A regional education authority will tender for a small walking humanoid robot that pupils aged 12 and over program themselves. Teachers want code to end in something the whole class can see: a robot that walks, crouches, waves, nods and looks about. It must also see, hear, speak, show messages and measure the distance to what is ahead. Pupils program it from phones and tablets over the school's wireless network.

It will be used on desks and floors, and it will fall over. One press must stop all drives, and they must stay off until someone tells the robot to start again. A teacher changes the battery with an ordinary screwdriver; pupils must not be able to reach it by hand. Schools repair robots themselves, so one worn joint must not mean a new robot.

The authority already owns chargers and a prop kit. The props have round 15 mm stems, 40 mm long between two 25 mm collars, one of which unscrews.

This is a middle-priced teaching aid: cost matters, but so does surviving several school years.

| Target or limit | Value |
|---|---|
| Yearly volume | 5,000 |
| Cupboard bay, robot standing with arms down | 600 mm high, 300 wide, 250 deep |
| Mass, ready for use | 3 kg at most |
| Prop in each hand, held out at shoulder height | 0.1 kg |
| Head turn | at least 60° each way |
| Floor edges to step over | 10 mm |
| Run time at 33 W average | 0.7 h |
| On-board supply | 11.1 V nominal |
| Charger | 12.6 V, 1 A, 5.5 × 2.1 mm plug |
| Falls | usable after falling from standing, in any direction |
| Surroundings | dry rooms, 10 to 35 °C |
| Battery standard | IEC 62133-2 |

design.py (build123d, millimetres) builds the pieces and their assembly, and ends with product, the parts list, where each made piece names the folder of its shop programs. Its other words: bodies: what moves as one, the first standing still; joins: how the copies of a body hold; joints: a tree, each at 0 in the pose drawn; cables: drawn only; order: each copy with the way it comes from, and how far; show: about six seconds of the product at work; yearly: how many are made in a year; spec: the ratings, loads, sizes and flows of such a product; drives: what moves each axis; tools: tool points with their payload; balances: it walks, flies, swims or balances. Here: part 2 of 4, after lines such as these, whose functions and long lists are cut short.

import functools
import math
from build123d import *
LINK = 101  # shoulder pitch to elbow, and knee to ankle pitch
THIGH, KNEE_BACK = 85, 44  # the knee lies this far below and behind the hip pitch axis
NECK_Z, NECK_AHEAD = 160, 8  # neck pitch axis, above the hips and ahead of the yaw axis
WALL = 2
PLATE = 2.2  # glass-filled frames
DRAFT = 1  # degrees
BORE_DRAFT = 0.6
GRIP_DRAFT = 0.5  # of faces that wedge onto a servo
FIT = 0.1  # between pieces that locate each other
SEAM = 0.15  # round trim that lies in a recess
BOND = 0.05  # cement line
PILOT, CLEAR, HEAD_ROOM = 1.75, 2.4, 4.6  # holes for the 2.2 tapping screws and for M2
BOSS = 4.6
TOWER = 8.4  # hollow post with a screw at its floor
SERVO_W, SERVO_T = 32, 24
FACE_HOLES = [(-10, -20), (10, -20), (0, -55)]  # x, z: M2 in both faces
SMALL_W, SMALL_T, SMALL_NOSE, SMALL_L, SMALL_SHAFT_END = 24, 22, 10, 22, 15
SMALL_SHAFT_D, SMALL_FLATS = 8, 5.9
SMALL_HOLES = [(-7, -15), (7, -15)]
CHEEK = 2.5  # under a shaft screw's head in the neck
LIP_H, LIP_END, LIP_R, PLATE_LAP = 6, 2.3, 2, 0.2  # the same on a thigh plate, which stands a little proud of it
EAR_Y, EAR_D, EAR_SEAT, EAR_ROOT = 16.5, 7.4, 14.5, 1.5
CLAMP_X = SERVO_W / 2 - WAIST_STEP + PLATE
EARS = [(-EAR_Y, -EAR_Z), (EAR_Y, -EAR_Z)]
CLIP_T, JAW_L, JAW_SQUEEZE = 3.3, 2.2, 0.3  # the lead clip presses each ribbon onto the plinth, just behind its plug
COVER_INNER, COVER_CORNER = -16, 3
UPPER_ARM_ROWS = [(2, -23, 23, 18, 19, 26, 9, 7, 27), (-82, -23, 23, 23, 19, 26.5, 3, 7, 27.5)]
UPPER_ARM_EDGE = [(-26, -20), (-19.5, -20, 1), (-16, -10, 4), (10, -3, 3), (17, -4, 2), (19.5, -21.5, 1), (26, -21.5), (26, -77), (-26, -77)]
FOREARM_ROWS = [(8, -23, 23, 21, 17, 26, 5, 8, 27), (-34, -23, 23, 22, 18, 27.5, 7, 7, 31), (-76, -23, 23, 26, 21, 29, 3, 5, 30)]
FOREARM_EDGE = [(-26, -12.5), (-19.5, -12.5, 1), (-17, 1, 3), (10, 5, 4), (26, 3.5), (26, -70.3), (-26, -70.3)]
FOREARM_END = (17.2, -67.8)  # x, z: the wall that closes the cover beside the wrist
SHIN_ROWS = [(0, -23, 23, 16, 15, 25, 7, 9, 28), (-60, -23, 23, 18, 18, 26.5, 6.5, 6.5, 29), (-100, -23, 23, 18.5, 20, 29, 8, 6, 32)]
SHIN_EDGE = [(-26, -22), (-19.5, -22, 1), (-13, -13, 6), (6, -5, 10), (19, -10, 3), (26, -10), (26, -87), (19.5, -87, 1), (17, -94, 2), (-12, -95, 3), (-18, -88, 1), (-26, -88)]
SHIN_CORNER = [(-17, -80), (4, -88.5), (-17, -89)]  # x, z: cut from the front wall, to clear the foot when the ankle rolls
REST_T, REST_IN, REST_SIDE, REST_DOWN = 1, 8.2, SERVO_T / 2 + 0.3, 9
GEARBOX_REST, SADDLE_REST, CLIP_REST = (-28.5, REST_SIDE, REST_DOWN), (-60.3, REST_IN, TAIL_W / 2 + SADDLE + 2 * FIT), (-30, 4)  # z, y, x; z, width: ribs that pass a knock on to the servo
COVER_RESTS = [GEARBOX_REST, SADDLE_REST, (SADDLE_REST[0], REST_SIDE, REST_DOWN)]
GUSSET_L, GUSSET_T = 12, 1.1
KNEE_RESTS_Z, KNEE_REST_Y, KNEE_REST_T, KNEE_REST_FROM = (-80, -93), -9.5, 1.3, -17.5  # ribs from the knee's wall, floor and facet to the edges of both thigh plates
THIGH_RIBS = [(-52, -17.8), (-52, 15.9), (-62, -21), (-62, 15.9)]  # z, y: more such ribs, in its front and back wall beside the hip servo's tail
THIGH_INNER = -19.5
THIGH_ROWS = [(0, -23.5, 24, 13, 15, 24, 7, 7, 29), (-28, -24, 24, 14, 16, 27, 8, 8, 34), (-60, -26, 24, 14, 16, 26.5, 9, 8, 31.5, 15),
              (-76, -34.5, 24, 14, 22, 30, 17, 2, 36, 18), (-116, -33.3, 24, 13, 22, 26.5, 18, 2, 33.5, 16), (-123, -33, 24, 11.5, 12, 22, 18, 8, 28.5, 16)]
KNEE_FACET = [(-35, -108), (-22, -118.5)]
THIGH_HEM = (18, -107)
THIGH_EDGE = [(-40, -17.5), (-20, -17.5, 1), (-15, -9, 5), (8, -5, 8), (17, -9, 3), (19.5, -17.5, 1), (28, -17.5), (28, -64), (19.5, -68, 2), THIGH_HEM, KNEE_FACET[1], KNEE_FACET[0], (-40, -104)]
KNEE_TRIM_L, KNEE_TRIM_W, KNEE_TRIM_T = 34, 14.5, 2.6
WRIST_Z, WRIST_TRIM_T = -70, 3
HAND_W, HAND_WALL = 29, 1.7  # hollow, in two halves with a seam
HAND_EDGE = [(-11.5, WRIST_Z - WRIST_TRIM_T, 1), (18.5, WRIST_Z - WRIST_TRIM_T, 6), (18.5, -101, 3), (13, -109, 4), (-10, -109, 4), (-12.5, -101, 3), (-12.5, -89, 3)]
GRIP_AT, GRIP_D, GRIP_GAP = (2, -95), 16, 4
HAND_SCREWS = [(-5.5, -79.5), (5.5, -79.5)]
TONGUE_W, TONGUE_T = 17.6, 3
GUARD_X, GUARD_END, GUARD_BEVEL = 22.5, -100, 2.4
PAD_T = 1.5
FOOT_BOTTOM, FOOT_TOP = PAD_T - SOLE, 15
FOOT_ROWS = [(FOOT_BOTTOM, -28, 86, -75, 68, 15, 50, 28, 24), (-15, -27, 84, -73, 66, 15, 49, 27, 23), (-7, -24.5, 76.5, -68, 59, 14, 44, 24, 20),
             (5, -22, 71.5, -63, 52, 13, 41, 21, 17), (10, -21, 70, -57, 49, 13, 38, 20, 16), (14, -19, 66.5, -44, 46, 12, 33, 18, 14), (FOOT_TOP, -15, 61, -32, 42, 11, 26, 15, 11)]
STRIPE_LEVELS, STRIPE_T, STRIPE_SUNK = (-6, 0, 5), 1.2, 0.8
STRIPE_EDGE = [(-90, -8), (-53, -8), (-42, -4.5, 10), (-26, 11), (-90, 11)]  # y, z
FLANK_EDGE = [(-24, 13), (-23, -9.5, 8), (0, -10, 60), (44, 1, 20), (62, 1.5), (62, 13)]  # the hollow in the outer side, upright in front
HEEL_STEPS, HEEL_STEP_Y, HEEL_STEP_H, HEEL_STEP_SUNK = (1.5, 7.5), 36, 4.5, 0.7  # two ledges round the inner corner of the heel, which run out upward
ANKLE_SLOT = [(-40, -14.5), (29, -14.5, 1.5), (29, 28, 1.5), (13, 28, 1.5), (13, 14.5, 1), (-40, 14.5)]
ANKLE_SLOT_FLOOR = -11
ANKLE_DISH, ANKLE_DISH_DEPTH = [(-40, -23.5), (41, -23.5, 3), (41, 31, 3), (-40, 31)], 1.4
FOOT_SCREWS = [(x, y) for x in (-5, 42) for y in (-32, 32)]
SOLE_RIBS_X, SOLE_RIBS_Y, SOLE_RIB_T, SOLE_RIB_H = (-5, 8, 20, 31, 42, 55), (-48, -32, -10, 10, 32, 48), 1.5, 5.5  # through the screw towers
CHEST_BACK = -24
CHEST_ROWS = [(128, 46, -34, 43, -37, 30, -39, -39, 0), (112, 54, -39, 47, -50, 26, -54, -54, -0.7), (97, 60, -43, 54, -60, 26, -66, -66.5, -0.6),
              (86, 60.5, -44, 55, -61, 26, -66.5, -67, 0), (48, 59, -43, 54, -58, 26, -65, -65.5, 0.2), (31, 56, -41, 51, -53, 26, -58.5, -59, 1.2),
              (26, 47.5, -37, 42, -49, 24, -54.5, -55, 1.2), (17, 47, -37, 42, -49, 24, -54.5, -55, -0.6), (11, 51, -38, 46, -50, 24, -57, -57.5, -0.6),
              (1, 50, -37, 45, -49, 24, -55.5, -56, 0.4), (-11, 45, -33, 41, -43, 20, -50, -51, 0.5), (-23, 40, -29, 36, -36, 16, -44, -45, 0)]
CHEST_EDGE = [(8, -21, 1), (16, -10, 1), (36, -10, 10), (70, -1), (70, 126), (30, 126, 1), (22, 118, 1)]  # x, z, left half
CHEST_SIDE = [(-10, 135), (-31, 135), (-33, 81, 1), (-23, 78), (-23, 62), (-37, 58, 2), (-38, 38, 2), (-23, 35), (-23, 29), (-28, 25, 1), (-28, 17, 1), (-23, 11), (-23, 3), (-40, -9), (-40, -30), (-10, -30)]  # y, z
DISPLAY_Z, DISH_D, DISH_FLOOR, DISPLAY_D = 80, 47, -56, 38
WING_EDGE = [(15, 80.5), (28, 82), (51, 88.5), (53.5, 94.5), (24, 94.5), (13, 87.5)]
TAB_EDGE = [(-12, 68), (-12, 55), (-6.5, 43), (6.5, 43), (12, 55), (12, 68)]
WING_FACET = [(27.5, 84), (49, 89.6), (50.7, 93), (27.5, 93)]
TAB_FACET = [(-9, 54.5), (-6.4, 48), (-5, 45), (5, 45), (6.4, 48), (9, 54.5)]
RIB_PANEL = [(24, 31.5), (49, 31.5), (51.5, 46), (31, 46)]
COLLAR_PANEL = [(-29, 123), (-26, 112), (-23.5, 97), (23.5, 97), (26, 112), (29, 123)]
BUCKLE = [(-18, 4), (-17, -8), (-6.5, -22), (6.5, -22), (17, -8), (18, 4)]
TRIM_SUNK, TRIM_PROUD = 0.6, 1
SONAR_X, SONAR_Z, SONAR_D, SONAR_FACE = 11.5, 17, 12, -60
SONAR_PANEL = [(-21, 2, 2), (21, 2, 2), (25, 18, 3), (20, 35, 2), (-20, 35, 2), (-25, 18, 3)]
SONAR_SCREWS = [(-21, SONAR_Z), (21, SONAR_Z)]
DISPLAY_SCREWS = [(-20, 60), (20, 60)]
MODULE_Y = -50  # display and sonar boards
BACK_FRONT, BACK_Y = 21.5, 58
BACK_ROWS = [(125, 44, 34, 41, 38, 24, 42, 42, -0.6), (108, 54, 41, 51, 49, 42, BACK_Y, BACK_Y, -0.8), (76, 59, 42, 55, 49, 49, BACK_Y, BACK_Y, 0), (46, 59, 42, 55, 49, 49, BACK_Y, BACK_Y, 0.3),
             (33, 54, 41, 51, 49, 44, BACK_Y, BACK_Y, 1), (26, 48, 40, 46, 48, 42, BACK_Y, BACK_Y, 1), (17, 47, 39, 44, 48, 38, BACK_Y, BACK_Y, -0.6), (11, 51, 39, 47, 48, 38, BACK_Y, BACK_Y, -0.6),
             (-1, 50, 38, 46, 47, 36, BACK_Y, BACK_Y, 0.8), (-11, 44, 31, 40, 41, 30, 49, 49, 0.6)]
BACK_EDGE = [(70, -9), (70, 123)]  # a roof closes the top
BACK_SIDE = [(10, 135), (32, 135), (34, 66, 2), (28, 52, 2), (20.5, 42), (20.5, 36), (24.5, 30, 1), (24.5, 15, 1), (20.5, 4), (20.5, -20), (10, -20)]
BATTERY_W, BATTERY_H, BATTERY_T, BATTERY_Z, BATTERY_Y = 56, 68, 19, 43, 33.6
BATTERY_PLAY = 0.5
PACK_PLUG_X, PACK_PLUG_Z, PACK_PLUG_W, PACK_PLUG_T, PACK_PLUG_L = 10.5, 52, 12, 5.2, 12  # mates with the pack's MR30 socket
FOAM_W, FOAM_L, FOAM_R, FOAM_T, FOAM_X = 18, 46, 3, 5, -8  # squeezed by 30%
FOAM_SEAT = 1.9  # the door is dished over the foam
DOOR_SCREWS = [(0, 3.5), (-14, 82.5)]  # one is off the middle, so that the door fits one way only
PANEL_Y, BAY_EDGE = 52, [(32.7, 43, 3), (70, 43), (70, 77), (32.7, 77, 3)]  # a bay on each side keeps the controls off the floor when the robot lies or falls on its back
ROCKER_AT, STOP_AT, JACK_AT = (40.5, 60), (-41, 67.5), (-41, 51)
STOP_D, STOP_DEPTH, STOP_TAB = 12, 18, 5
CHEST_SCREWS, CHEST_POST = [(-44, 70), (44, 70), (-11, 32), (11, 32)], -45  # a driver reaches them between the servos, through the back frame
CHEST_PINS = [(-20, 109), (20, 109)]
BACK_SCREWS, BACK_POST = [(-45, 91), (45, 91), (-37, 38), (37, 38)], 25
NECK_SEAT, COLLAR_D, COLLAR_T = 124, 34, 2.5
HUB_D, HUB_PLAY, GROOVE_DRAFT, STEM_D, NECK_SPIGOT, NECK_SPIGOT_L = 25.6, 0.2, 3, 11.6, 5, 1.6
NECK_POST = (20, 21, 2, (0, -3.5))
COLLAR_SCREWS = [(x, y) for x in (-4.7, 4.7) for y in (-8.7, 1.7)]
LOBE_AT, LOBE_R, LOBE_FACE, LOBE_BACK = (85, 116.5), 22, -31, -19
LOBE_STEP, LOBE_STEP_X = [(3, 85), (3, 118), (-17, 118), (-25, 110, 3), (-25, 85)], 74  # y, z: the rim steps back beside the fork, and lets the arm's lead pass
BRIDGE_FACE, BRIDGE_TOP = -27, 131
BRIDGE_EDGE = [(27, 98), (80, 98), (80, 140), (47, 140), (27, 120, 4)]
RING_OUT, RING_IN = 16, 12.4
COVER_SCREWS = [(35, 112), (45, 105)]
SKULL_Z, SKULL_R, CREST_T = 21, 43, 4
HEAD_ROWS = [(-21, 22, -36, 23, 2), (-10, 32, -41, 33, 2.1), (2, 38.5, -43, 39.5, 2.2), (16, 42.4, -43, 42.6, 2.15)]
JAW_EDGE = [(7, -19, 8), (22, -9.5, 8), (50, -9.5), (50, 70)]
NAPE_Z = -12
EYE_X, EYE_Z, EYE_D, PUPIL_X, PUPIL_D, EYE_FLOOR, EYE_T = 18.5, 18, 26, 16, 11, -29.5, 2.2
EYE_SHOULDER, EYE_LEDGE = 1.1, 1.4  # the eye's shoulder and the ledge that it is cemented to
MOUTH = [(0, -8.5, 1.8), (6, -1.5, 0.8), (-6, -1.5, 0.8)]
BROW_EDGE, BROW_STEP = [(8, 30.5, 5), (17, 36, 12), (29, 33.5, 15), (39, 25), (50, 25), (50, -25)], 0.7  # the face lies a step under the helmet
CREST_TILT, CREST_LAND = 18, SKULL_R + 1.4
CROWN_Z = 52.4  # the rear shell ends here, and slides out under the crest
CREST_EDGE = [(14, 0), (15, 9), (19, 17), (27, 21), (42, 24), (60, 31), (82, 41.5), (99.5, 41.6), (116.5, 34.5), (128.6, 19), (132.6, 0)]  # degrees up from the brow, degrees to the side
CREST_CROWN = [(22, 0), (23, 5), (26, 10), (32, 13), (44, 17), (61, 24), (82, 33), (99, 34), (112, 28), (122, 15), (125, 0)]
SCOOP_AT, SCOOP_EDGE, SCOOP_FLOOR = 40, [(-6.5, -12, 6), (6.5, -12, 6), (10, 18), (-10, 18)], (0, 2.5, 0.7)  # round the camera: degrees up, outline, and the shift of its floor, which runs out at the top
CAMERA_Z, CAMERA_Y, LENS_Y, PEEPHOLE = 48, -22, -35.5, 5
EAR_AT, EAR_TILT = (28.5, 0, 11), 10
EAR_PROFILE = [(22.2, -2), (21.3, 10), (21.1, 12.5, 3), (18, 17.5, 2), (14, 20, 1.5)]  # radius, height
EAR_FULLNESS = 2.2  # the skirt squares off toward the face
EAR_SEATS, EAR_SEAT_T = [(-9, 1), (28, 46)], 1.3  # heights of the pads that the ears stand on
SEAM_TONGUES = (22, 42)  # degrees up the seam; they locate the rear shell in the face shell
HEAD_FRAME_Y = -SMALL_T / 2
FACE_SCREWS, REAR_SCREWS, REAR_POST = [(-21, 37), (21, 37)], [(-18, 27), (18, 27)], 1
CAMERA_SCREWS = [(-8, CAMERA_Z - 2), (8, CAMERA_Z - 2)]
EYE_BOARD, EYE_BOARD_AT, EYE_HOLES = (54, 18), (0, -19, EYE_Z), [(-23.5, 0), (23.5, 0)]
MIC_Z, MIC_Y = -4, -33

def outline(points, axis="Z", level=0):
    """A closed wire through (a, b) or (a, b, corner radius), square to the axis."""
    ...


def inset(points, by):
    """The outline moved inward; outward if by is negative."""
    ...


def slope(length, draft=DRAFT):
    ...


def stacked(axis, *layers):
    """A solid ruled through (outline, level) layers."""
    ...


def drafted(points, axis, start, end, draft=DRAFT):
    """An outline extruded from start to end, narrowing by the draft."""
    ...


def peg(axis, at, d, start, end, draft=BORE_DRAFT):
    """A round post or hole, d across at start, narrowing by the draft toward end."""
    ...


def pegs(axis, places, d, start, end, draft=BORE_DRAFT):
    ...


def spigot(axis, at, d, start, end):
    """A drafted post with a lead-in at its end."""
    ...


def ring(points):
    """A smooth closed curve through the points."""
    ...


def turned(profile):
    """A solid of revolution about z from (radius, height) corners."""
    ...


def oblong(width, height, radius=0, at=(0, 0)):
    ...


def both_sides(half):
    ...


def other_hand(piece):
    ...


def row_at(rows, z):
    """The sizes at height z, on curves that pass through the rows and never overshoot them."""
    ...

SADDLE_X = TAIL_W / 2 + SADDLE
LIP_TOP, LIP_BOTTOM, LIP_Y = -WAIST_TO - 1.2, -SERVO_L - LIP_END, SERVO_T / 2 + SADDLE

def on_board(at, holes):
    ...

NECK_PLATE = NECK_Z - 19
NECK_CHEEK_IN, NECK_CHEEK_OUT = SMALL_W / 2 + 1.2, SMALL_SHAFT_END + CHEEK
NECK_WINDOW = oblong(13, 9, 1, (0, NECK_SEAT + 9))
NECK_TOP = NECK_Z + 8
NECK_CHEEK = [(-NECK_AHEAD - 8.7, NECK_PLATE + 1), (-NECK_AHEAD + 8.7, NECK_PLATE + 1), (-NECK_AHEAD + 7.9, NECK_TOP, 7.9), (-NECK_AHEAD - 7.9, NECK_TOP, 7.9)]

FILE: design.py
def make_neck_fork():
    """A boxed pedestal, screwed to the collar, carrying the fork for the head's pitch servo."""
    post = oblong(*NECK_POST)
    with BuildPart() as fork:
        add(drafted(post, "Z", NECK_PLATE, NECK_SEAT))
        add(spigot("Z", (0, 0), NECK_SPIGOT, NECK_SEAT, NECK_SEAT - NECK_SPIGOT_L))
        add(drafted(both_sides([(NECK_CHEEK_OUT + 0.05, -NECK_AHEAD - 9, 1), (NECK_CHEEK_OUT + 0.05, 1, 1), (10.5, 7.5, 2)]), "Z", NECK_PLATE, NECK_PLATE + CHEEK))
        add(drafted(NECK_CHEEK, "X", -NECK_CHEEK_OUT, NECK_CHEEK_OUT, 0))
        add(drafted(oblong(2 * NECK_CHEEK_IN + 0.3, 60), "Z", NECK_TOP + 1, NECK_PLATE + CHEEK, BORE_DRAFT), mode=Mode.SUBTRACT)
        slot = oblong(2 * SMALL_SHAFT_END + 0.02, SMALL_FLATS + 0.02, 0, (0, -NECK_AHEAD))
        add(drafted(slot, "Z", NECK_Z - SMALL_SHAFT_D / 2 - 0.05, NECK_TOP + 1, -BORE_DRAFT), mode=Mode.SUBTRACT)
        add(drafted(inset(post, PLATE), "Z", NECK_PLATE + 3, NECK_SEAT + CHEEK), mode=Mode.SUBTRACT)
        add(drafted(NECK_WINDOW, "Y", -15, -10), mode=Mode.SUBTRACT)
        add(pegs("Z", COLLAR_SCREWS, CLEAR, NECK_SEAT - 1, NECK_SEAT + CHEEK + 1, 0), mode=Mode.SUBTRACT)
        add(peg("X", (-NECK_AHEAD, NECK_Z), 3.3, -20, 20, 0), mode=Mode.SUBTRACT)
    return fork.part


PITCH_SCREWS = [(x, -z) for x, z in SMALL_HOLES]
HEAD_FRAME_FRONT = HEAD_FRAME_Y - 3


def make_head_frame():
    """Carries camera, eye board and microphone on the pitch servo, and both head shells"""
    eye_posts = on_board(EYE_BOARD_AT, EYE_HOLES)
    with BuildPart() as frame:
        add(drafted(both_sides([(5, MIC_Z - 5, 4), (5, 9, 2), (27, 13, 3), (27, 32, 3), (25, 41, 3), (12, 50, 3)]), "Y", HEAD_FRAME_Y, HEAD_FRAME_FRONT))
        add(pegs("Y", eye_posts, BOSS + 0.4, HEAD_FRAME_Y - 1, EYE_BOARD_AT[1]))
        add(pegs("Y", CAMERA_SCREWS, BOSS + 0.4, HEAD_FRAME_Y - 1, CAMERA_Y))
        add(pegs("Y", REAR_SCREWS, BOSS + 0.4, HEAD_FRAME_Y, REAR_POST))
        add(peg("Y", (0, MIC_Z), 9, HEAD_FRAME_Y - 1, MIC_Y - 3))
        add(peg("Y", (0, MIC_Z), 5.2, HEAD_FRAME_Y + 1, MIC_Y - 4), mode=Mode.SUBTRACT)
        add(peg("Y", (0, MIC_Z), 6.25, MIC_Y - 3, MIC_Y, 0), mode=Mode.SUBTRACT)
        add(drafted(oblong(2.6, 5, 0, (0, MIC_Z + 3.5)), "Y", MIC_Y - 4, MIC_Y + 12), mode=Mode.SUBTRACT)  # slit for the microphone's lead
        add(pegs("Y", eye_posts + CAMERA_SCREWS, PILOT + 0.07, CAMERA_Y - 1, -10), mode=Mode.SUBTRACT)
        add(pegs("Y", REAR_SCREWS, PILOT + 0.05, REAR_POST, HEAD_FRAME_Y + 0.5), mode=Mode.SUBTRACT)
        add(pegs("Y", PITCH_SCREWS + FACE_SCREWS, CLEAR, -15, -10, 0), mode=Mode.SUBTRACT)
        add(drafted(oblong(14, 7, 2, (0, 34)), "Y", -15, -10), mode=Mode.SUBTRACT)  # cable way
    return frame.part


# ---------------------------------------------------------------- limb covers, hands and feet (left side; the right is its mirror image)

def cover_section(row, inner, radii):
    """A channel that is open toward the robot's middle."""
    front, back, front_x, back_x, side, front_set, back_set, crown = row[1:9]
    lean, (crease, corner, middle) = lambda x: slope(x - COVER_INNER), radii
    return [(inner, front + lean(inner) * math.copysign(1, inner - COVER_INNER)), (front_x, front + lean(front_x), crease), (side, front + front_set, corner), (crown, (front + back) / 2, middle),
            (side, back - back_set, corner), (back_x, back - lean(back_x), crease), (inner, back - lean(inner) * math.copysign(1, inner - COVER_INNER))]


def cover_body(rows, inner, radii, wall=0):
    """The outside of a cover, or with wall, the room in it."""
    sections = []
    for row in rows:
        z, front, rise = row[0], row[1], sum(row[9:])
        points = [(x, front + (y - front) / math.cos(math.radians(rise)), r) for x, y, r in inset(cover_section(row, inner, radii), wall)]
        sections.append(outline(points, "Z", z).rotate(Axis((0, front, z), (1, 0, 0)), rise))
    return Solid.make_loft(sections, ruled=True)


def cover_skin(rows, edge, radii, inner=COVER_INNER):
    with BuildPart() as skin:
        add(cover_body(rows, inner - 1, radii))
        add(drafted(edge, "X", inner, 40), mode=Mode.INTERSECT)
    return skin.part


def servo_rests(rests, level=lambda z: z, thick=REST_T):
    """Ribs that come down beside and on a servo, and a stub that stands on its lead clip. level gives the height of a place on the servo."""
    ribs = [drafted(oblong(20, thick, 0, (s * (y + 10), level(z))), "X", x, 45, -BORE_DRAFT) for z, y, x in rests for s in (-1, 1)]
    return [*ribs, drafted(oblong(CLIP_REST[1], thick, 0, (0, level(CLIP_REST[0]))), "X", CLAMP_X + CLIP_T + 2 * FIT, 45, -BORE_DRAFT)]


def gusset(at, toward):
    """From a boss, one way along y or z."""
    size = (GUSSET_L, GUSSET_T) if toward[0] else (GUSSET_T, GUSSET_L)
    return drafted(oblong(*size, 0, [a + way * GUSSET_L / 2 for a, way in zip(at, toward)]), "X", CLAMP_X + 0.5, 45, -BORE_DRAFT)


def cover(skin, rows, radii, ears, depth, ribs, floor=None, rounded=4):
    """Hollows a cover and stands a boss in it for each clamp screw; depth is where the pilot holes end. So many corners of its rim are rounded, from the top."""
    with BuildPart() as room:
        add(cover_body(rows, -25, radii, WALL))
        if floor:
            add(floor, mode=Mode.INTERSECT)
        add(pegs("X", ears, BOSS - 0.15, EAR_SEAT, 45, -DRAFT), mode=Mode.SUBTRACT)
        for rib in [gusset(at, (math.copysign(1, at[0]), 0)) for at in ears[:2]] + ribs:
            add(rib, mode=Mode.SUBTRACT)
    with BuildPart() as part:
        add(skin)
        add(room.part, mode=Mode.SUBTRACT)
        add([peg("X", at, PILOT + 0.05, EAR_SEAT, end) for at, end in zip(ears, depth)], mode=Mode.SUBTRACT)
        ends = part.edges().group_by(Axis.X)[0].filter_by(lambda edge: edge.length < 1.5 * WALL)
        fillet(ends.sort_by(Axis.Z)[-rounded:], COVER_CORNER)
    return part.part


ARM_RADII, SHIN_RADII, THIGH_RADII = (3, 3, 30), (3.5, 10, 45), (4, 22, 40)
SHIN_EARS = [(y, -LINK - z) for y, z in EARS]
THIGH_EARS = EARS + [(KNEE_BACK + z, y - THIGH) for y, z in EARS]


@functools.cache
def upper_arm_skin():
    return cover_skin(UPPER_ARM_ROWS, UPPER_ARM_EDGE, ARM_RADII)


@functools.cache
def make_left_upper_arm_cover():
    return cover(upper_arm_skin(), UPPER_ARM_ROWS, ARM_RADII, EARS, (23.5, 23), servo_rests(COVER_RESTS))


@functools.cache
def forearm_skin():
    return cover_skin(FOREARM_ROWS, FOREARM_EDGE, ARM_RADII)


@functools.cache
def make_left_forearm_cover():
    x, z = FOREARM_END
    floor = drafted([(-30, 10), (40, 10), (40, z + slope(40 - x)), (x, z), (x, z - 10), (-30, z - 10)], "Y", -30, 30, 0)
    return cover(forearm_skin(), FOREARM_ROWS, ARM_RADII, EARS, (25, 23.5), servo_rests(COVER_RESTS), floor)


@functools.cache
def shin_skin():
    return cover_skin(SHIN_ROWS, SHIN_EDGE, SHIN_RADII)


@functools.cache
def make_left_shin_cover():
    with BuildPart() as shin:
        add(cover(shin_skin(), SHIN_ROWS, SHIN_RADII, SHIN_EARS, (22, 22), servo_rests(COVER_RESTS, lambda z: -LINK - z), rounded=3))
        add(drafted(SHIN_CORNER, "Y", -25, -18, 0), mode=Mode.SUBTRACT)
    return shin.part


@functools.cache
def thigh_skin():
    return cover_skin(THIGH_ROWS, THIGH_EDGE, THIGH_RADII, THIGH_INNER)


def thigh_rests():
    """The kneecap lands first in a fall. Ribs pass the blow to the thigh plates, one of them straight from the kneecap to their corner and four beside the hip servo's tail; gussets brace the two bosses at the knee."""
    gap = PLATE_LAP + FIT / 2 + slope(SADDLE_X - KNEE_REST_FROM, GRIP_DRAFT)
    front, low, (lower, upper) = KNEE_BACK + LIP_BOTTOM, -THIGH - LIP_Y, THIGH_EARS[2:]
    corner = Vector(front + LIP_R, low + LIP_R)
    way = ((Vector(KNEE_FACET[0]) + Vector(KNEE_FACET[1])) / 2 - corner).normalized()
    strut = [corner + way * along + Vector(-way.Y, way.X) * s * KNEE_REST_T / 2 for along, s in ((LIP_R + gap, -1), (30, -1), (30, 1), (LIP_R + gap, 1))]
    edges = [*(oblong(20, KNEE_REST_T, 0, (front - gap - 10, z)) for z in KNEE_RESTS_Z), oblong(KNEE_REST_T, 24, 0, (KNEE_REST_Y, low - gap - 12)), [(at.X, at.Y) for at in strut],
             *(oblong(10, KNEE_REST_T, 0, (y + math.copysign(5, y), z)) for z, y in THIGH_RIBS)]
    gussets = [gusset(upper, toward) for toward in ((1, 0), (0, 1))] + [gusset(lower, toward) for toward in ((1, 0), (-1, 0), (0, -1))]
    return [drafted(edge, "X", KNEE_REST_FROM, 45, -GRIP_DRAFT) for edge in edges] + gussets


@functools.cache
def make_left_thigh_cover():
    hem, knee = Vector(THIGH_HEM), Vector(KNEE_FACET[1])
    rear = hem + (hem - knee) * 0.5
    floor = drafted(inset([(-45, 10), (rear.X, 10), (rear.X, rear.Y), KNEE_FACET[1], KNEE_FACET[0], (-45, -100)], WALL - 0.1), "X", -25, 40)
    return cover(thigh_skin(), THIGH_ROWS, THIGH_RADII, THIGH_EARS, (22.5, 22, 30, 28), servo_rests([GEARBOX_REST, (THIGH_RIBS[-1][0], *SADDLE_REST[1:])], thick=KNEE_REST_T) + thigh_rests(), floor, rounded=2)


def make_right_upper_arm_cover():
    return other_hand(make_left_upper_arm_cover())


def make_right_forearm_cover():
    return other_hand(make_left_forearm_cover())


def make_right_shin_cover():
    return other_hand(make_left_shin_cover())


def make_right_thigh_cover():
    return other_hand(make_left_thigh_cover())


def make_knee_trim():
    """Bevelled kneecap; its lip hooks over the thigh cover's inner edge."""
    plan = oblong(KNEE_TRIM_L + 1.2, KNEE_TRIM_W, 0.6, (KNEE_TRIM_L / 2 - 0.6, 0))
    with BuildPart() as trim:
        add(stacked("Z", (plan, 0), (inset(plan, 0.05), 1), (inset(plan, 2.2), KNEE_TRIM_T)))
        add(drafted(oblong(1.1, KNEE_TRIM_W - 3, 0, (-0.63, 0)), "Z", 0, -1.5), mode=Mode.ADD)
    return trim.part


GRIP_SLOT = oblong(20, GRIP_GAP, 0, (GRIP_AT[0] - 10, GRIP_AT[1] - 2))


@functools.cache
def hand_skin():
    """Half a hand: a fixed, smooth C. It doesn't grip: it carries props with a stem of up to 15 mm and a shoulder at each end, such as a dumbbell."""
    face = -HAND_W / 2
    with BuildPart() as skin:
        add(stacked("Y", (HAND_EDGE, 0), (inset(HAND_EDGE, 0.25), face + 2), (inset(HAND_EDGE, 0.8), face + 0.6), (inset(HAND_EDGE, 2.2), face)))
        add(peg("Y", GRIP_AT, GRIP_D - 0.3, 1, face - 1, -DRAFT), mode=Mode.SUBTRACT)
        add(drafted(GRIP_SLOT, "Y", 1, face - 1, -DRAFT), mode=Mode.SUBTRACT)
    return skin.part


@functools.cache
def hand_shell():
    floor = HAND_WALL - HAND_W / 2
    with BuildPart() as room:
        add(drafted(inset(HAND_EDGE, HAND_WALL - 0.1), "Y", 1, floor, BORE_DRAFT))
        add(peg("Y", GRIP_AT, GRIP_D + 2 * HAND_WALL - 0.5, 2, floor - 1, -BORE_DRAFT), mode=Mode.SUBTRACT)
        add(drafted(inset(GRIP_SLOT, 0.2 - HAND_WALL), "Y", 2, floor - 1, -BORE_DRAFT), mode=Mode.SUBTRACT)
    with BuildPart() as half:
        add(hand_skin())
        add(room.part, mode=Mode.SUBTRACT)
        add(drafted(oblong(TONGUE_W + 2 * FIT, 6, 0, (0, WRIST_Z - 4)), "Y", 1, -TONGUE_T / 2 - FIT, 0), mode=Mode.SUBTRACT)
    return half.part


def make_hand_half():
    with BuildPart() as half:
        add(hand_shell().mirror(Plane.XZ))
        add(pegs("Y", HAND_SCREWS, BOSS, TONGUE_T / 2, HAND_W / 2 - 1, -DRAFT))
        add(pegs("Y", HAND_SCREWS, PILOT + 0.05, TONGUE_T / 2, HAND_W / 2 - HAND_WALL), mode=Mode.SUBTRACT)
    return half.part


HAND_WELLS = pegs("Y", HAND_SCREWS, HEAD_ROOM + 0.2, -HAND_W / 2, -TONGUE_T / 2 - 1.5)


def make_hand_lid():
    """Its screws face backward on the right hand and forward on the left"""
    with BuildPart() as half:
        add(hand_shell())
        add(pegs("Y", HAND_SCREWS, 7, -TONGUE_T / 2, 1 - HAND_W / 2, -BORE_DRAFT))
        add(HAND_WELLS + pegs("Y", HAND_SCREWS, CLEAR, 0, -5, 0), mode=Mode.SUBTRACT)
    return half.part


def guard_section(inner, half, radius=0):
    """From inner out to the guard's bevelled face."""
    side = [(inner, half, radius), (GUARD_X - GUARD_BEVEL, half, 1), (GUARD_X, half - GUARD_BEVEL - 1, 1)]
    return [(x, -y, r) for x, y, r in side] + side[::-1]


def make_wrist_trim():
    """Wrist flange with a bevelled guard over the back of the hand, blended into it at both sides."""
    under, hand_back, half = WRIST_Z - WRIST_TRIM_T, HAND_EDGE[1][0] + FIT, HAND_W / 2 + 2
    with BuildPart() as blends:
        add([drafted(oblong(9, WALL, 0, (hand_back - 3.5, s * (half - 1.2))), "Z", under + 1, under - 5.5) for s in (-1, 1)])
        add(drafted(inset(HAND_EDGE, -FIT), "Y", -HAND_W, HAND_W, 0), mode=Mode.SUBTRACT)
    with BuildPart() as trim:
        add(drafted(guard_section(hand_back, half - slope(WRIST_TRIM_T)), "Z", under, GUARD_END, BORE_DRAFT))
        add(drafted([(GUARD_X + 1, GUARD_END + GUARD_BEVEL + 2), (GUARD_X - GUARD_BEVEL - 1, GUARD_END - 1), (GUARD_X + 1, GUARD_END - 1)], "Y", -HAND_W, HAND_W, 0), mode=Mode.SUBTRACT)
        add(drafted(inset(guard_section(-15.2, half, 3), -0.2), "Z", WRIST_Z, under))
        add(blends.part)
        add(drafted(oblong(TONGUE_W + 2 * FIT, TONGUE_T + 2 * FIT), "Z", WRIST_Z, under - 1, -DRAFT), mode=Mode.SUBTRACT)
    return trim.part


def foot_section(row, by=0):
    _, inner, outer, toe, heel, *radii = row
    plan = [(inner, toe + 2, radii[0]), (inner + 0.36 * (outer - inner), toe - 1, 150), (outer, toe + 4, radii[1]), (outer, heel, radii[2]), (inner, heel, radii[3])]
    return inset(plan, by)


FOOT_LEVELS = [FOOT_BOTTOM, -17.5, -14.5, -11.5, -8.5, *STRIPE_LEVELS, 7.5, 10, 12.5, 14, 14.7, FOOT_TOP]


@functools.cache
def stripe_skin(by):
    return stacked("Z", *[(foot_section(row_at(FOOT_ROWS, z), -by), z) for z in STRIPE_LEVELS])


def stripe_seat():
    """The recess in the toe, on whose ledge the stripe stands; it runs out upward, for the mould."""
    low, top, end = STRIPE_LEVELS[0], STRIPE_LEVELS[-1], STRIPE_EDGE[-1][1]
    floor = [(foot_section(row_at(FOOT_ROWS, z), STRIPE_SUNK), z) for z in STRIPE_LEVELS] + [(foot_section(row_at(FOOT_ROWS, top), STRIPE_SUNK + slope(end - top)), end)]
    with BuildPart() as seat:
        add(drafted(inset(STRIPE_EDGE, -SEAM), "X", -40, 100, 0))
        add(drafted(oblong(300, 300), "Z", low, end, 0), mode=Mode.INTERSECT)
        add(stacked("Z", *floor), mode=Mode.SUBTRACT)
    return seat.part


@functools.cache
def foot_skin():
    with BuildPart() as skin:
        add(stacked("Z", *[(foot_section(row_at(FOOT_ROWS, z)), z) for z in FOOT_LEVELS]))
        add(drafted(FLANK_EDGE, "X", 55, 100, 0) - stacked("Z", *[(foot_section(row_at(FOOT_ROWS, z), by), z) for z, by in ((-12, 0.7), (-8.5, 0.7), (-6, 0.7), (0, 0.7), (5, 0.7), (7.5, 0.6), (10, -0.4), (14, -1))]), mode=Mode.SUBTRACT)
        add(stripe_seat(), mode=Mode.SUBTRACT)
        for z in HEEL_STEPS:
            floor = stacked("Z", *[(foot_section(row_at(FOOT_ROWS, level), by), level) for level, by in ((z, HEEL_STEP_SUNK), (z + HEEL_STEP_H, -0.5))])
            add(drafted(oblong(40, 40, 0, (-20, HEEL_STEP_Y + 20)), "Z", z, z + HEEL_STEP_H, -DRAFT) - floor, mode=Mode.SUBTRACT)
        add(drafted(ANKLE_DISH, "Z", FOOT_TOP - ANKLE_DISH_DEPTH, FOOT_TOP + 1, -45), mode=Mode.SUBTRACT)
        add(drafted(ANKLE_SLOT, "Z", ANKLE_SLOT_FLOOR, FOOT_TOP + 1, -BORE_DRAFT), mode=Mode.SUBTRACT)
    return skin.part


@functools.cache
def make_left_foot_shell():
    inside = [(FOOT_BOTTOM, 2, -1), (-17.5, 2, -0.2), (-14.5, 2, -0.5), (-8.5, 2.2, -0.6), (-6, 2.5, -0.6), (5, 2.5, -0.6), (10, 1.9, -1.2), (12.5, 1.3, -1.5), (14, 0.8, -1.8), (FOOT_TOP, 0.3, -2)]  # level, inward, downward
    with BuildPart() as room:
        add(stacked("Z", *[(foot_section(row_at(FOOT_ROWS, z), by), z + drop) for z, by, drop in inside]))
        add(pegs("Z", FOOT_SCREWS, BOSS, 0, FOOT_TOP, -DRAFT), mode=Mode.SUBTRACT)
        add(drafted(inset(ANKLE_DISH, -0.6), "Z", SERVO_T / 2 + 2 * FIT, FOOT_TOP, -20), mode=Mode.SUBTRACT)
    with BuildPart() as shell:
        add(foot_skin())
        add(room.part, mode=Mode.SUBTRACT)
        add(pegs("Z", FOOT_SCREWS, PILOT + 0.05, 0, FOOT_TOP - 3), mode=Mode.SUBTRACT)
    return shell.part


@functools.cache
def make_left_toe_stripe():
    with BuildPart() as stripe:
        add(stripe_skin(STRIPE_T + BOND - STRIPE_SUNK))
        add(stripe_skin(BOND - STRIPE_SUNK), mode=Mode.SUBTRACT)
        add(drafted(STRIPE_EDGE, "X", -40, 100, 0), mode=Mode.INTERSECT)
    return stripe.part


SERVO_SEATS = [(-z, x) for x, z in FACE_HOLES]


@functools.cache
def make_left_sole_plate():
    """Carries the ankle roll servo and closes the foot from below"""
    top, seat = FOOT_BOTTOM + PLATE, -SERVO_T / 2
    with BuildPart() as ribs:
        add([drafted(oblong(160, SOLE_RIB_T, 0, (25, y)), "Z", top - 1, top + SOLE_RIB_H, BORE_DRAFT) for y in SOLE_RIBS_Y])
        add([drafted(oblong(SOLE_RIB_T, 160, 0, (x, 0)), "Z", top - 1, top + SOLE_RIB_H, BORE_DRAFT) for x in SOLE_RIBS_X])
        add(drafted(foot_section(row_at(FOOT_ROWS, top + SOLE_RIB_H), WALL + 1.5), "Z", top - 1, seat), mode=Mode.INTERSECT)
    with BuildPart() as sole:
        add(drafted(foot_section(row_at(FOOT_ROWS, top), WALL + 0.3), "Z", FOOT_BOTTOM, top))
        add(ribs.part)
        add(pegs("Z", SERVO_SEATS, TOWER, top - 1, seat))
        add(pegs("Z", FOOT_SCREWS, TOWER + 0.2, top - 1, 0))
        add(pegs("Z", SERVO_SEATS, HEAD_ROOM + 0.2, FOOT_BOTTOM, seat - 3), mode=Mode.SUBTRACT)
        add(pegs("Z", FOOT_SCREWS, HEAD_ROOM + 0.5, FOOT_BOTTOM, -WALL), mode=Mode.SUBTRACT)
        add(pegs("Z", SERVO_SEATS, CLEAR, seat - 4, seat + 1, 0) + pegs("Z", FOOT_SCREWS, CLEAR, -3, 1, 0), mode=Mode.SUBTRACT)
    return sole.part


PAD_EDGE = foot_section(FOOT_ROWS[0], 1)
PAD_HOLE, PAD_HOLES = 6, FOOT_SCREWS + SERVO_SEATS


def make_sole_pad():
    """Rubber tread, turned over for the right foot"""
    with BuildPart() as pad:
        extrude(Face(outline(PAD_EDGE)), PAD_T, dir=(0, 0, 1))
        with Locations(*PAD_HOLES):
            Hole(PAD_HOLE / 2)
    return pad.part


def make_right_foot_shell():
    return other_hand(make_left_foot_shell())


def make_right_toe_stripe():
    return other_hand(make_left_toe_stripe())


def make_right_sole_plate():
    return other_hand(make_left_sole_plate())


# ---------------------------------------------------------------- torso shells

def torso_section(row, parting, rounded):
    _, half, side_y, crease_x, crease_y, front_x, front_y, middle_y, _ = row
    left = [(half, parting), (half - slope(side_y - parting, 1.5), side_y, rounded), (crease_x, crease_y, rounded), (front_x, front_y)]
    return left + [(0, middle_y)] * (middle_y != BACK_Y and parting < 0) + [(-p[0], *p[1:]) for p in reversed(left)]


def torso_body(rows, parting, wall=0):
    """The faceted outside of a torso shell, or with wall, the room in it."""
    if not wall:
        return stacked("Z", *[(torso_section(row, parting, 3), row[0]) for row in rows])
    return stacked("Z", *[(inset(torso_section(row, parting - math.copysign(4, parting), 3), wall), row[0] + row[-1]) for row in rows])


def dish(wider=0, deeper=0):
    """The cone that sinks the display into the chest."""
    return Solid.make_cone(DISPLAY_D / 2 + 1.1 + wider, DISH_D / 2 + 2.5 + wider + deeper / 10, 16 + deeper, Plane((0, DISH_FLOOR + deeper, DISPLAY_Z), z_dir=(0, -1, 0)))


@functools.cache
def chest_front(sunk=0):
    with BuildPart() as front:
        add(torso_body(CHEST_ROWS, CHEST_BACK).moved(Pos(0, sunk, 0)))
        add(dish(sunk), mode=Mode.SUBTRACT)
    return front.part

def chest_y(x, z):
    """How far forward the chest stands at x, z, without its dish."""
    return min(at.Y for at, _ in torso_body(CHEST_ROWS, CHEST_BACK).find_intersection_points(Axis((x, 0, z), (0, 1, 0))))


def sunk_panel(edge, depth, bevel, proud=0):
    """A bevelled panel that follows the chest, or the face of trim that stands proud of it."""
    floor = inset(edge, bevel)
    draped = lambda points, by: Wire.make_polygon([(x, chest_y(x, z) + by - proud, z) for x, z, *_ in points])
    walls = [outline(inset(edge, -0.4), "Y", -72), draped(edge, -0.2), draped(floor, depth + 0.2), outline(inset(floor, 0.4), "Y", CHEST_BACK - 5)]
    return Solid.make_loft(walls, ruled=True) - torso_body(CHEST_ROWS, CHEST_BACK).moved(Pos(0, depth - proud, 0))


TRIM_EDGES = [WING_EDGE, [(-x, z) for x, z in WING_EDGE], TAB_EDGE]


@functools.cache
def chest_skin():
    with BuildPart() as skin:
        add(chest_front())
        for edge in TRIM_EDGES:  # recesses for wings and tab
            add(drafted(inset(edge, -SEAM), "Y", -70, DISH_FLOOR + 1, 0) - chest_front(TRIM_SUNK), mode=Mode.SUBTRACT)
        add([sunk_panel([(s * x, z) for x, z in RIB_PANEL], 0.8, 2.2) for s in (-1, 1)], mode=Mode.SUBTRACT)
        add(sunk_panel(COLLAR_PANEL, 1, 2.5), mode=Mode.SUBTRACT)
        add(drafted(BUCKLE, "Y", -70, -40, 0) & chest_front(-TRIM_PROUD))
        add(stacked("Y", (SONAR_PANEL, -54), (inset(SONAR_PANEL, 3.5), SONAR_FACE)))
        add(drafted(oblong(2 * SONAR_X + 17, 17, 8.4, (0, SONAR_Z)), "Y", SONAR_FACE - 1, SONAR_FACE + 0.6, 20), mode=Mode.SUBTRACT)
        add(drafted(both_sides(CHEST_EDGE), "Y", CHEST_BACK, -72), mode=Mode.INTERSECT)
    return skin.part


SONAR_HOLES = [(-SONAR_X, SONAR_Z), (SONAR_X, SONAR_Z)]


def make_chest_shell():
    with BuildPart() as room:
        add(torso_body(CHEST_ROWS, CHEST_BACK, WALL))
        add(stacked("Y", (inset(SONAR_PANEL, 0.3), -51), (inset(SONAR_PANEL, 4.3), SONAR_FACE + WALL + 0.3)))
        add(dish(WALL, WALL), mode=Mode.SUBTRACT)
        add(pegs("Y", CHEST_SCREWS, BOSS, CHEST_POST, -70, -DRAFT), mode=Mode.SUBTRACT)
        add([drafted(oblong(*size, 0, at), "Y", CHEST_POST, -70, -BORE_DRAFT) for at in CHEST_PINS for size in ((6, 1.1), (1.1, 6))], mode=Mode.SUBTRACT)
        add(pegs("Y", CHEST_PINS, CLEAR - 0.2, CHEST_POST - 1, CHEST_POST + 2.5, 3), mode=Mode.SUBTRACT)
        add(pegs("Y", DISPLAY_SCREWS + SONAR_SCREWS, BOSS, MODULE_Y, -70, -DRAFT), mode=Mode.SUBTRACT)
    with BuildPart() as shell:
        add(chest_skin())
        add(room.part, mode=Mode.SUBTRACT)
        add(drafted(CHEST_SIDE, "X", -70, 70, 0), mode=Mode.SUBTRACT)  # the sides stay open for the servos
        add(peg("Y", (0, DISPLAY_Z), DISPLAY_D - 2.5, DISH_FLOOR + 3, DISH_FLOOR - 1), mode=Mode.SUBTRACT)
        add(pegs("Y", SONAR_HOLES, SONAR_D + 0.5, -55, SONAR_FACE - 1), mode=Mode.SUBTRACT)
        add([peg("Y", at, PILOT + 0.05, CHEST_POST, end) for at, end in zip(CHEST_SCREWS, (-59, -59, -57, -57))], mode=Mode.SUBTRACT)
        add(pegs("Y", DISPLAY_SCREWS, PILOT + 0.05, MODULE_Y, -63.5) + pegs("Y", SONAR_SCREWS, PILOT, MODULE_Y, -55.6, 0), mode=Mode.SUBTRACT)
    return shell.part


def trim_zone(edge):
    return drafted(edge, "Y", DISH_FLOOR + 1, -70, BORE_DRAFT)


def chest_trim(edge, facet):
    with BuildPart() as trim:
        add(trim_zone(edge))
        add(chest_front(-TRIM_PROUD), mode=Mode.INTERSECT)
        add(chest_front(TRIM_SUNK - BOND), mode=Mode.SUBTRACT)
        add(sunk_panel(facet, 0.5, 1.3, TRIM_PROUD), mode=Mode.SUBTRACT)
    return trim.part


@functools.cache
def make_left_wing():
    return chest_trim(WING_EDGE, WING_FACET)


def make_right_wing():
    return other_hand(make_left_wing())


def make_chest_tab():
    return chest_trim(TAB_EDGE, TAB_FACET)


def make_display_window():
    with BuildPart() as window:
        add(turned([(0, 0), (DISPLAY_D / 2, 0), (DISPLAY_D / 2 - 0.05, 1.2, 0.4), (0, 1.2)]))
    return window.part


BATTERY_WELL = oblong(BATTERY_W + 2 * BATTERY_PLAY, BATTERY_H + 2 * BATTERY_PLAY, 3, (0, BATTERY_Z))


def control_bays(wall=0):
    return [drafted(inset([(s * x, *rest) for x, *rest in BAY_EDGE], -wall), "Y", PANEL_Y - wall, BACK_Y + 1, -3) for s in (-1, 1)]


@functools.cache
def back_skin():
    with BuildPart() as skin:
        add(torso_body(BACK_ROWS, BACK_FRONT))
        add(drafted(both_sides(BACK_EDGE), "Y", BACK_FRONT, BACK_Y + 5), mode=Mode.INTERSECT)
        add([drafted(BATTERY_WELL, "Y", BATTERY_Y, BACK_Y + 1, -DRAFT), *control_bays()], mode=Mode.SUBTRACT)
        add(pegs("Y", BACK_SCREWS, HEAD_ROOM + 0.1, BACK_POST + WALL, BACK_Y + 1, -BORE_DRAFT), mode=Mode.SUBTRACT)
        add(pegs("Y", DOOR_SCREWS, PILOT, BACK_Y + 1, BACK_Y - 6, 0), mode=Mode.SUBTRACT)
    return skin.part


def back_roof():
    """It reaches forward to the shoulder covers, and between them over the back frame's ledge."""
    top, cover_x, cover_y = BACK_EDGE[1][1], BRIDGE_EDGE[0][0] - 0.4, 0.3 - BRIDGE_FACE
    with BuildPart() as roof:
        add(drafted([(BACK_FRONT - 1, top - WALL), (BACK_Y, top - WALL - slope(BACK_Y - BACK_FRONT)), (BACK_Y, top + 5), (BACK_FRONT - 1, top + 5)], "X", -70, 70, 0))
        add(drafted(both_sides([(cover_x - 1, BACK_FRONT - 2), (cover_x, cover_y, 1), (71, cover_y), (71, BACK_Y + 1)]), "Z", top - 5, top + 6, 0), mode=Mode.INTERSECT)
    return roof.part


def make_back_shell():
    """With its roof, the battery well, vents and the openings for switch, stop button and charging socket"""
    with BuildPart() as room:
        add(torso_body(BACK_ROWS, BACK_FRONT, WALL))
        add(drafted(BACK_SIDE, "X", -70, 70, 0))  # the sides stay open for the servos
        add(back_roof(), mode=Mode.SUBTRACT)
        add(drafted(inset(BATTERY_WELL, -WALL), "Y", BATTERY_Y - WALL, BACK_Y, -DRAFT), mode=Mode.SUBTRACT)
        add(control_bays(WALL), mode=Mode.SUBTRACT)
        add(pegs("Y", BACK_SCREWS, TOWER - 0.4, BACK_POST, BACK_Y, -BORE_DRAFT), mode=Mode.SUBTRACT)
        add([drafted(oblong(TOWER, GUSSET_T, 0, (x - math.copysign(TOWER / 2, x), z)), "Y", BATTERY_Y, BACK_Y, -BORE_DRAFT) for x, z in BACK_SCREWS[2:]], mode=Mode.SUBTRACT)  # webs to the well
        add(pegs("Y", DOOR_SCREWS, BOSS + 2.4, BACK_Y - 7.5, BACK_Y, -DRAFT), mode=Mode.SUBTRACT)
    with BuildPart() as shell:
        add(back_skin())
        add(room.part, mode=Mode.SUBTRACT)
        add(pegs("Y", BACK_SCREWS, CLEAR, BACK_POST - 1, BACK_POST + 3, 0), mode=Mode.SUBTRACT)
        outside, inside = BACK_Y + 1, BACK_Y - WALL - 0.5
        add([drafted(oblong(2.4, 12, 1.1, (x, 99)), "Y", inside, outside) for x in range(-24, 25, 6)], mode=Mode.SUBTRACT)  # vents
        outside, inside = PANEL_Y + 1, PANEL_Y - WALL - 0.5
        add(drafted(oblong(13, 19.3, 0, ROCKER_AT), "Y", inside, outside, 0), mode=Mode.SUBTRACT)
        add([peg("Y", STOP_AT, STOP_D + 0.2, inside, outside, 0), peg("Y", JACK_AT, 8.2, inside, outside, 0)], mode=Mode.SUBTRACT)
        add(drafted(oblong(PACK_PLUG_W + 1.4, 12, 1, (PACK_PLUG_X + 0.5, BATTERY_Z + BATTERY_H / 2 - 1)), "Y", BATTERY_Y - 3, BACK_Y - WALL), mode=Mode.SUBTRACT)  # way for the pack's plug
    return shell.part


def make_battery_door():
    """Its ribs pilot in the well"""
    plan = oblong(BATTERY_W + 9, BATTERY_H + 19, 5, (0, BATTERY_Z))
    with BuildPart() as door:
        add(stacked("Y", (plan, BACK_Y), (inset(plan, 0.05), BACK_Y + 1), (inset(plan, 1), BACK_Y + WALL)))
        spread = 2 * (BATTERY_PLAY + slope(BACK_Y - BATTERY_Y) - 2 * FIT)
        add([drafted(oblong(1.3, BATTERY_H + spread, 0, (x, BATTERY_Z)), "Y", BACK_Y, BACK_Y - 2) for x in (-22, 22)])
        add([drafted(oblong(BATTERY_W + spread, 1.3, 0, (0, BATTERY_Z + z)), "Y", BACK_Y, BACK_Y - 2) for z in (-28, 28)])
        seat = oblong(FOAM_W, FOAM_L, FOAM_R, (FOAM_X, BATTERY_Z))
        add(drafted(inset(seat, -1), "Y", BACK_Y - FOAM_SEAT, BACK_Y, -20))
        add(drafted(inset(seat, 0.4), "Y", BACK_Y + WALL - FOAM_SEAT, BACK_Y + WALL + 1, -20), mode=Mode.SUBTRACT)
        add(pegs("Y", DOOR_SCREWS, CLEAR, BACK_Y - 1, BACK_Y + 3, 0), mode=Mode.SUBTRACT)
    return door.part


def make_battery_pad():
    """Foam on the door that holds the pack down"""
    with BuildPart() as pad:
        with BuildSketch():
            RectangleRounded(FOAM_W, FOAM_L, FOAM_R)
        extrude(amount=FOAM_T)
    return pad.part


LOBE = Plane((LOBE_AT[0], 0, LOBE_AT[1]), x_dir=(0, 0, -1), z_dir=(0, -1, 0)).location


def lobe(wall=0):
    return turned([(0, -wall), (LOBE_R + 0.5 - wall, -wall), (LOBE_R - wall, -LOBE_FACE - wall, 5.5 - wall), (0, -LOBE_FACE - wall)]).moved(LOBE)


def bridge(wall=0):
    return drafted([(wall, 90), (wall, BRIDGE_TOP - wall), (BRIDGE_FACE + wall, BRIDGE_TOP - 1 - wall, 10 - wall), (BRIDGE_FACE + wall, 90)], "X", 20, 79 - wall, 0)


@functools.cache
def shoulder_skin():
    with BuildPart() as skin:
        add(bridge())
        add(drafted(BRIDGE_EDGE, "Y", 0, LOBE_FACE), mode=Mode.INTERSECT)
        add(lobe())
        add(turned(oblong(RING_OUT - RING_IN + 2 * SEAM, 2, 0, ((RING_OUT + RING_IN) / 2, -LOBE_FACE + 1 - TRIM_SUNK))).moved(LOBE), mode=Mode.SUBTRACT)
    return skin.part


ARM_WAY = drafted([(73, 3), (74, -9, 12), (86, LOBE_BACK, 14), (130, LOBE_BACK), (130, 3)], "Z", 70, 160, 0)  # the arm swings up through here


@functools.cache
def make_left_shoulder_cover():
    """Front half of the left shoulder; turned round, the rear half of the right one."""
    with BuildPart() as shell:
        add(shoulder_skin())
        add([bridge(WALL), lobe(WALL)], mode=Mode.SUBTRACT)
        add(ARM_WAY, mode=Mode.SUBTRACT)
        add(drafted([(3, 85), (3, BRIDGE_TOP - 6), (LOBE_BACK, BRIDGE_TOP - 8), (LOBE_BACK, 85)], "X", 55, 100, 0), mode=Mode.SUBTRACT)
        add(drafted(LOBE_STEP, "X", LOBE_STEP_X, 130, 0), mode=Mode.SUBTRACT)
        add(pegs("Y", COVER_SCREWS, CLEAR, -30, -20, 0), mode=Mode.SUBTRACT)
    return shell.part


def make_right_shoulder_cover():
    return other_hand(make_left_shoulder_cover())


def make_shoulder_ring():
    with BuildPart() as ring:
        add(turned([(RING_IN, 0), (RING_OUT, 0), (RING_OUT - 0.05, 1.5, 0.8), (RING_IN + 0.05, 1.5, 0.8)]))
    return ring.part


# ---------------------------------------------------------------- head

def skull_row(z, wall=0):
    r = math.sqrt((SKULL_R - wall) ** 2 - (z - SKULL_Z) ** 2)
    return (z, r, -r, r, 2)


def head_rows(wall=0):
    """Cheeks and chin below, and above the brow a ball."""
    below = [(z, half - wall * 1.15, face + wall * 1.05, back - wall * 1.15, n) if z < 0 else (z, half - wall, face + wall, back - wall, n) for z, half, face, back, n in HEAD_ROWS]
    return below + [skull_row(SKULL_Z + (SKULL_R - wall) * math.sin(math.radians(a)), wall) for a in (13, 23, 33, 43, 53, 62, 70, 77)]


def head_point(row, turn):
    z, half, face, back, n = row
    c, s = math.cos(turn), math.sin(turn)
    n = 2 + (n - 2) * max(-s, 0) ** 0.5
    r = (abs(c) ** n + abs(s) ** n) ** (-1 / n)
    return Vector(half * r * c, (back if s > 0 else -face) * r * s, z)


@functools.cache
def head_body(wall=0):
    rows = head_rows(wall)
    levels = [-21, -15, -9, -3, 3, 10, 17, 24]
    sections = [row_at(rows, z) for z in levels] + rows[len(HEAD_ROWS):]
    return Solid.make_loft([ring([head_point(row, math.radians(90 + 15 * k)) for k in range(24)]) for row in sections])


def face_y(x, z):
    """How far forward the face stands at x, z."""
    row = row_at(head_rows(BROW_STEP), z)
    return min((head_point(row, math.radians(-a / 10)) for a in range(900)), key=lambda p: abs(p.X - x)).Y


EAR = Pos(*EAR_AT) * Rot(0, EAR_TILT, 0) * Plane.YZ.location
RIGHT_EAR = Pos(-EAR_AT[0], *EAR_AT[1:]) * Rot(0, -EAR_TILT, 0) * Plane((0, 0, 0), x_dir=(0, 1, 0), z_dir=(-1, 0, 0)).location


def ear_rim(r, level, fullness=math.sqrt(0.5)):
    """Round behind, and in front as full as asked."""
    back = [Edge.make_circle(r, Plane.XY.offset(level), turn, turn + 90) for turn in (-90, 0)]
    front = [Edge.make_bezier(*[(x * r, y * r, level) for x, y in quarter], weights=[1, fullness, 1]) for quarter in (((0, 1), (-1, 1), (-1, 0)), ((-1, 0), (-1, -1), (0, -1)))]
    return Wire(back + front)


@functools.cache
def ear_body(by=0):
    """The ear's outside, or moved inward by so much."""
    (base, low), (waist, level) = EAR_PROFILE[:2]
    dome = inset([(-5, low), *EAR_PROFILE, (-5, EAR_PROFILE[-1][1])], by)[3:-1]
    with BuildPart() as body:
        add(Solid.make_loft([ear_rim(base - by, low, EAR_FULLNESS), ear_rim(waist - by, level)], ruled=True))
        add(turned([(0, level), (waist - by, level), *dome, (0, dome[-1][1])]))
    return body.part


@functools.cache
def head_shell():
    with BuildPart() as shell:
        add(head_body())
        add(head_body(WALL).fuse(peg("Z", (0, 0), 21, 55, 70, 0)), mode=Mode.SUBTRACT)  # open at the crown, under the crest
        with Locations(EAR, RIGHT_EAR):
            add(ear_body(-SEAM), mode=Mode.SUBTRACT)
        add(drafted([(-14, -14), (10, -14), (10, 0), (-14, 0)], "X", -50, 50, 0), mode=Mode.SUBTRACT)  # no thin edge under the ears
    return shell.part


FACE_HALF = drafted(both_sides(JAW_EDGE), "Y", 0, -50)
REAR_HALF = drafted(both_sides([(50, NAPE_Z), (50, 70)]), "Y", SEAM, 50)
EYE_TURNS = [math.radians(22.5 * k) for k in range(16)]
EYE_BORE = EYE_D - 2 * EYE_SHOULDER


@functools.cache
def eye_rim(d=EYE_D, behind=0):
    """Points round the left eye on the face, or a share of the rim's depth behind it. The rim is deeper where the funnel is steep."""
    front = [Vector(x, face_y(x, z), z) for x, z in ((EYE_X + d / 2 * math.cos(t), EYE_Z + d / 2 * math.sin(t)) for t in EYE_TURNS)]
    return [p + Vector(0, behind * (EYE_T + max(EYE_FLOOR - p.Y, 0) / 5), 0) for p in front]


def eye_shoulder(d, back=0, level=None):
    """Points round the left eye, so far behind its shoulder, or at a level. The shoulder is saddle-shaped, and so clocks the eye."""
    return [Vector(EYE_X + d / 2 * math.cos(t), level or p.Y + back, EYE_Z + d / 2 * math.sin(t)) for t, p in zip(EYE_TURNS, eye_rim(behind=1))]


def eye_cups(d, back, inner=EYE_BORE - 2):
    """For both eyes: d across down to a step that lies so far behind the shoulder, and narrower from there."""
    rings = [eye_shoulder(d + 0.4, level=-47), eye_shoulder(d, back), eye_shoulder(inner, back), eye_shoulder(inner, level=-22)]
    left = Solid.make_loft([ring(points) for points in rings], ruled=True)
    return [left, left.mirror(Plane.YZ)]


def ear_seats(way):
    """Pads above and below, behind the rim of each ear; way is -1 in the face shell and 1 in the rear shell."""
    face = lambda z: EAR_AT[0] + (z - EAR_AT[2]) * slope(1, EAR_TILT) - 2 * FIT
    return [drafted([(s * (face(z) - t), z) for z, t in ((low, 0), (high, 0), (high, EAR_SEAT_T), (low, EAR_SEAT_T))], "Y", way * 4, way * 40, -GRIP_DRAFT)
            for s in (-1, 1) for low, high in EAR_SEATS]


@functools.cache
def face_step(by=0):
    return drafted(both_sides(BROW_EDGE), "Y", -50, 1) - head_body(BROW_STEP + by)


def make_face_shell():
    with BuildPart() as bosses:
        add(pegs("Y", FACE_SCREWS, BOSS, HEAD_FRAME_FRONT, -45, -DRAFT))
        add(Solid.make_sphere(SKULL_R - WALL / 2, Plane((0, 0, SKULL_Z))), mode=Mode.INTERSECT)
    with BuildPart() as seats:
        add(ear_seats(-1) + eye_cups(EYE_D + 2 * EYE_LEDGE, EYE_LEDGE))
        add(head_body(WALL - 0.6), mode=Mode.INTERSECT)
    with BuildPart() as shell:
        add(head_shell())
        add(FACE_HALF, mode=Mode.INTERSECT)
        add(face_step(), mode=Mode.SUBTRACT)
        add([bosses.part, seats.part])
        add(pegs("Y", FACE_SCREWS, PILOT + 0.05, HEAD_FRAME_FRONT, -30), mode=Mode.SUBTRACT)
        add(eye_cups(EYE_D + 2 * SEAM, BOND, EYE_BORE + 2 * SEAM), mode=Mode.SUBTRACT)
        add(drafted(MOUTH, "Y", -36, -46), mode=Mode.SUBTRACT)
        add(peg("Y", (0, CAMERA_Z), 7.4, -20, -40), mode=Mode.SUBTRACT)
    return shell.part


REAR_WELLS = pegs("Y", REAR_SCREWS, HEAD_ROOM + 0.1, REAR_POST + WALL, 45, -BORE_DRAFT)


def make_rear_head_shell():
    crown, inside = skull_row(CROWN_Z)[1], SKULL_R - WALL
    tongues = [Pos(0, 0, SKULL_Z) * Rot(0, s * (90 - up) - 90, 0) for s in (-1, 1) for up in SEAM_TONGUES]
    with BuildPart() as towers:
        add(pegs("Y", REAR_SCREWS, TOWER - 0.4, REAR_POST, 45, -BORE_DRAFT) + ear_seats(1))
        with Locations(*tongues):
            add(drafted(oblong(2, 4, 0, (inside - 0.5, 0)), "Y", SEAM, 16, -DRAFT))
        add(head_body(WALL / 2), mode=Mode.INTERSECT)
        with Locations(*tongues):
            add(drafted(oblong(1.3, 3.6, 0, (inside - 0.8, 0)), "Y", SEAM, -2.5, 3))
    with BuildPart() as shell:
        add(head_shell())
        add(REAR_HALF, mode=Mode.INTERSECT)
        add(turned([(0, CROWN_Z - 16), (crown + 4, CROWN_Z + 2), (crown + 4, 70), (0, 70)]), mode=Mode.SUBTRACT)
        add(towers.part)
        add(REAR_WELLS + pegs("Y", REAR_SCREWS, CLEAR, 0, 5, 0), mode=Mode.SUBTRACT)
    return shell.part


CREST = Pos(0, 0, SKULL_Z) * Rot(CREST_TILT, 0, 0)


def crest_curve(edge, radius, level=None, spread=1):
    """A closed curve on a ball about the skull's centre, or its shadow at a level."""
    points = []
    for up, side in edge + [(up, -side) for up, side in reversed(edge[1:-1])]:
        up, side = math.radians(up + CREST_TILT), math.radians(side)
        p = Vector(math.sin(side), -math.cos(side) * math.cos(up), math.cos(side) * math.sin(up)) * radius
        points.append(p if level is None else Vector(p.X * spread, p.Y * spread, level))
    return ring(points)


def ball(radius):
    return Solid.make_sphere(radius, Plane((0, 0, 0), x_dir=(0, 0, -1), z_dir=(1, 0, 0)))


@functools.cache
def crest_skin():
    crown = SKULL_R + CREST_T + 0.3
    with BuildPart() as skin:
        add(Solid.make_loft([crest_curve(CREST_EDGE, SKULL_R / 2), crest_curve(CREST_EDGE, CREST_LAND), crest_curve(CREST_CROWN, crown), crest_curve(CREST_CROWN, crown, 60, 0.95)], ruled=True))
        add(ball(SKULL_R + CREST_T), mode=Mode.INTERSECT)
        scoop = stacked("Z", (inset(SCOOP_EDGE, 3), SKULL_R - 1.5), (inset(SCOOP_EDGE, -4), SKULL_R + CREST_T + 1.5)).moved(Rot(90 - SCOOP_AT - CREST_TILT, 0, 0))
        add(scoop - ball(SKULL_R + CREST_T).moved(Pos(SCOOP_FLOOR)), mode=Mode.SUBTRACT)
    return skin.part


@functools.cache
def crest_hollow():
    crown = SKULL_R + CREST_T
    with BuildPart() as hollow:
        add(Solid.make_loft([crest_curve(CREST_CROWN, crown, 10, 0.93), crest_curve(CREST_CROWN, crown, 60, 0.88)], ruled=True))
        add(ball(crown - WALL - 0.2), mode=Mode.INTERSECT)
        add(ball(crown - WALL + 0.2).moved(Pos(SCOOP_FLOOR)), mode=Mode.INTERSECT)
        add(ball(SKULL_R + 2 * BOND))
    return hollow.part


LENS = Plane((CREST.inverse() * Pos(0, LENS_Y, CAMERA_Z)).position, z_dir=(0, -1, 0)).location  # in the crest's coordinates


def peephole():
    """Round the lens, then flaring, so that the camera sees 70 degrees."""
    r = PEEPHOLE / 2
    return turned([(0, -6), (r - 0.05, -6), (r + 0.05, 1), (r + 1, 5), (r + 2, 50), (0, 50)]).moved(LENS)


def make_crest():
    """Cemented to the face shell only, so that the head still opens; it covers the crown."""
    with BuildPart() as crest:
        add(crest_skin())
        add([crest_hollow(), peephole()], mode=Mode.SUBTRACT)
    return crest.part
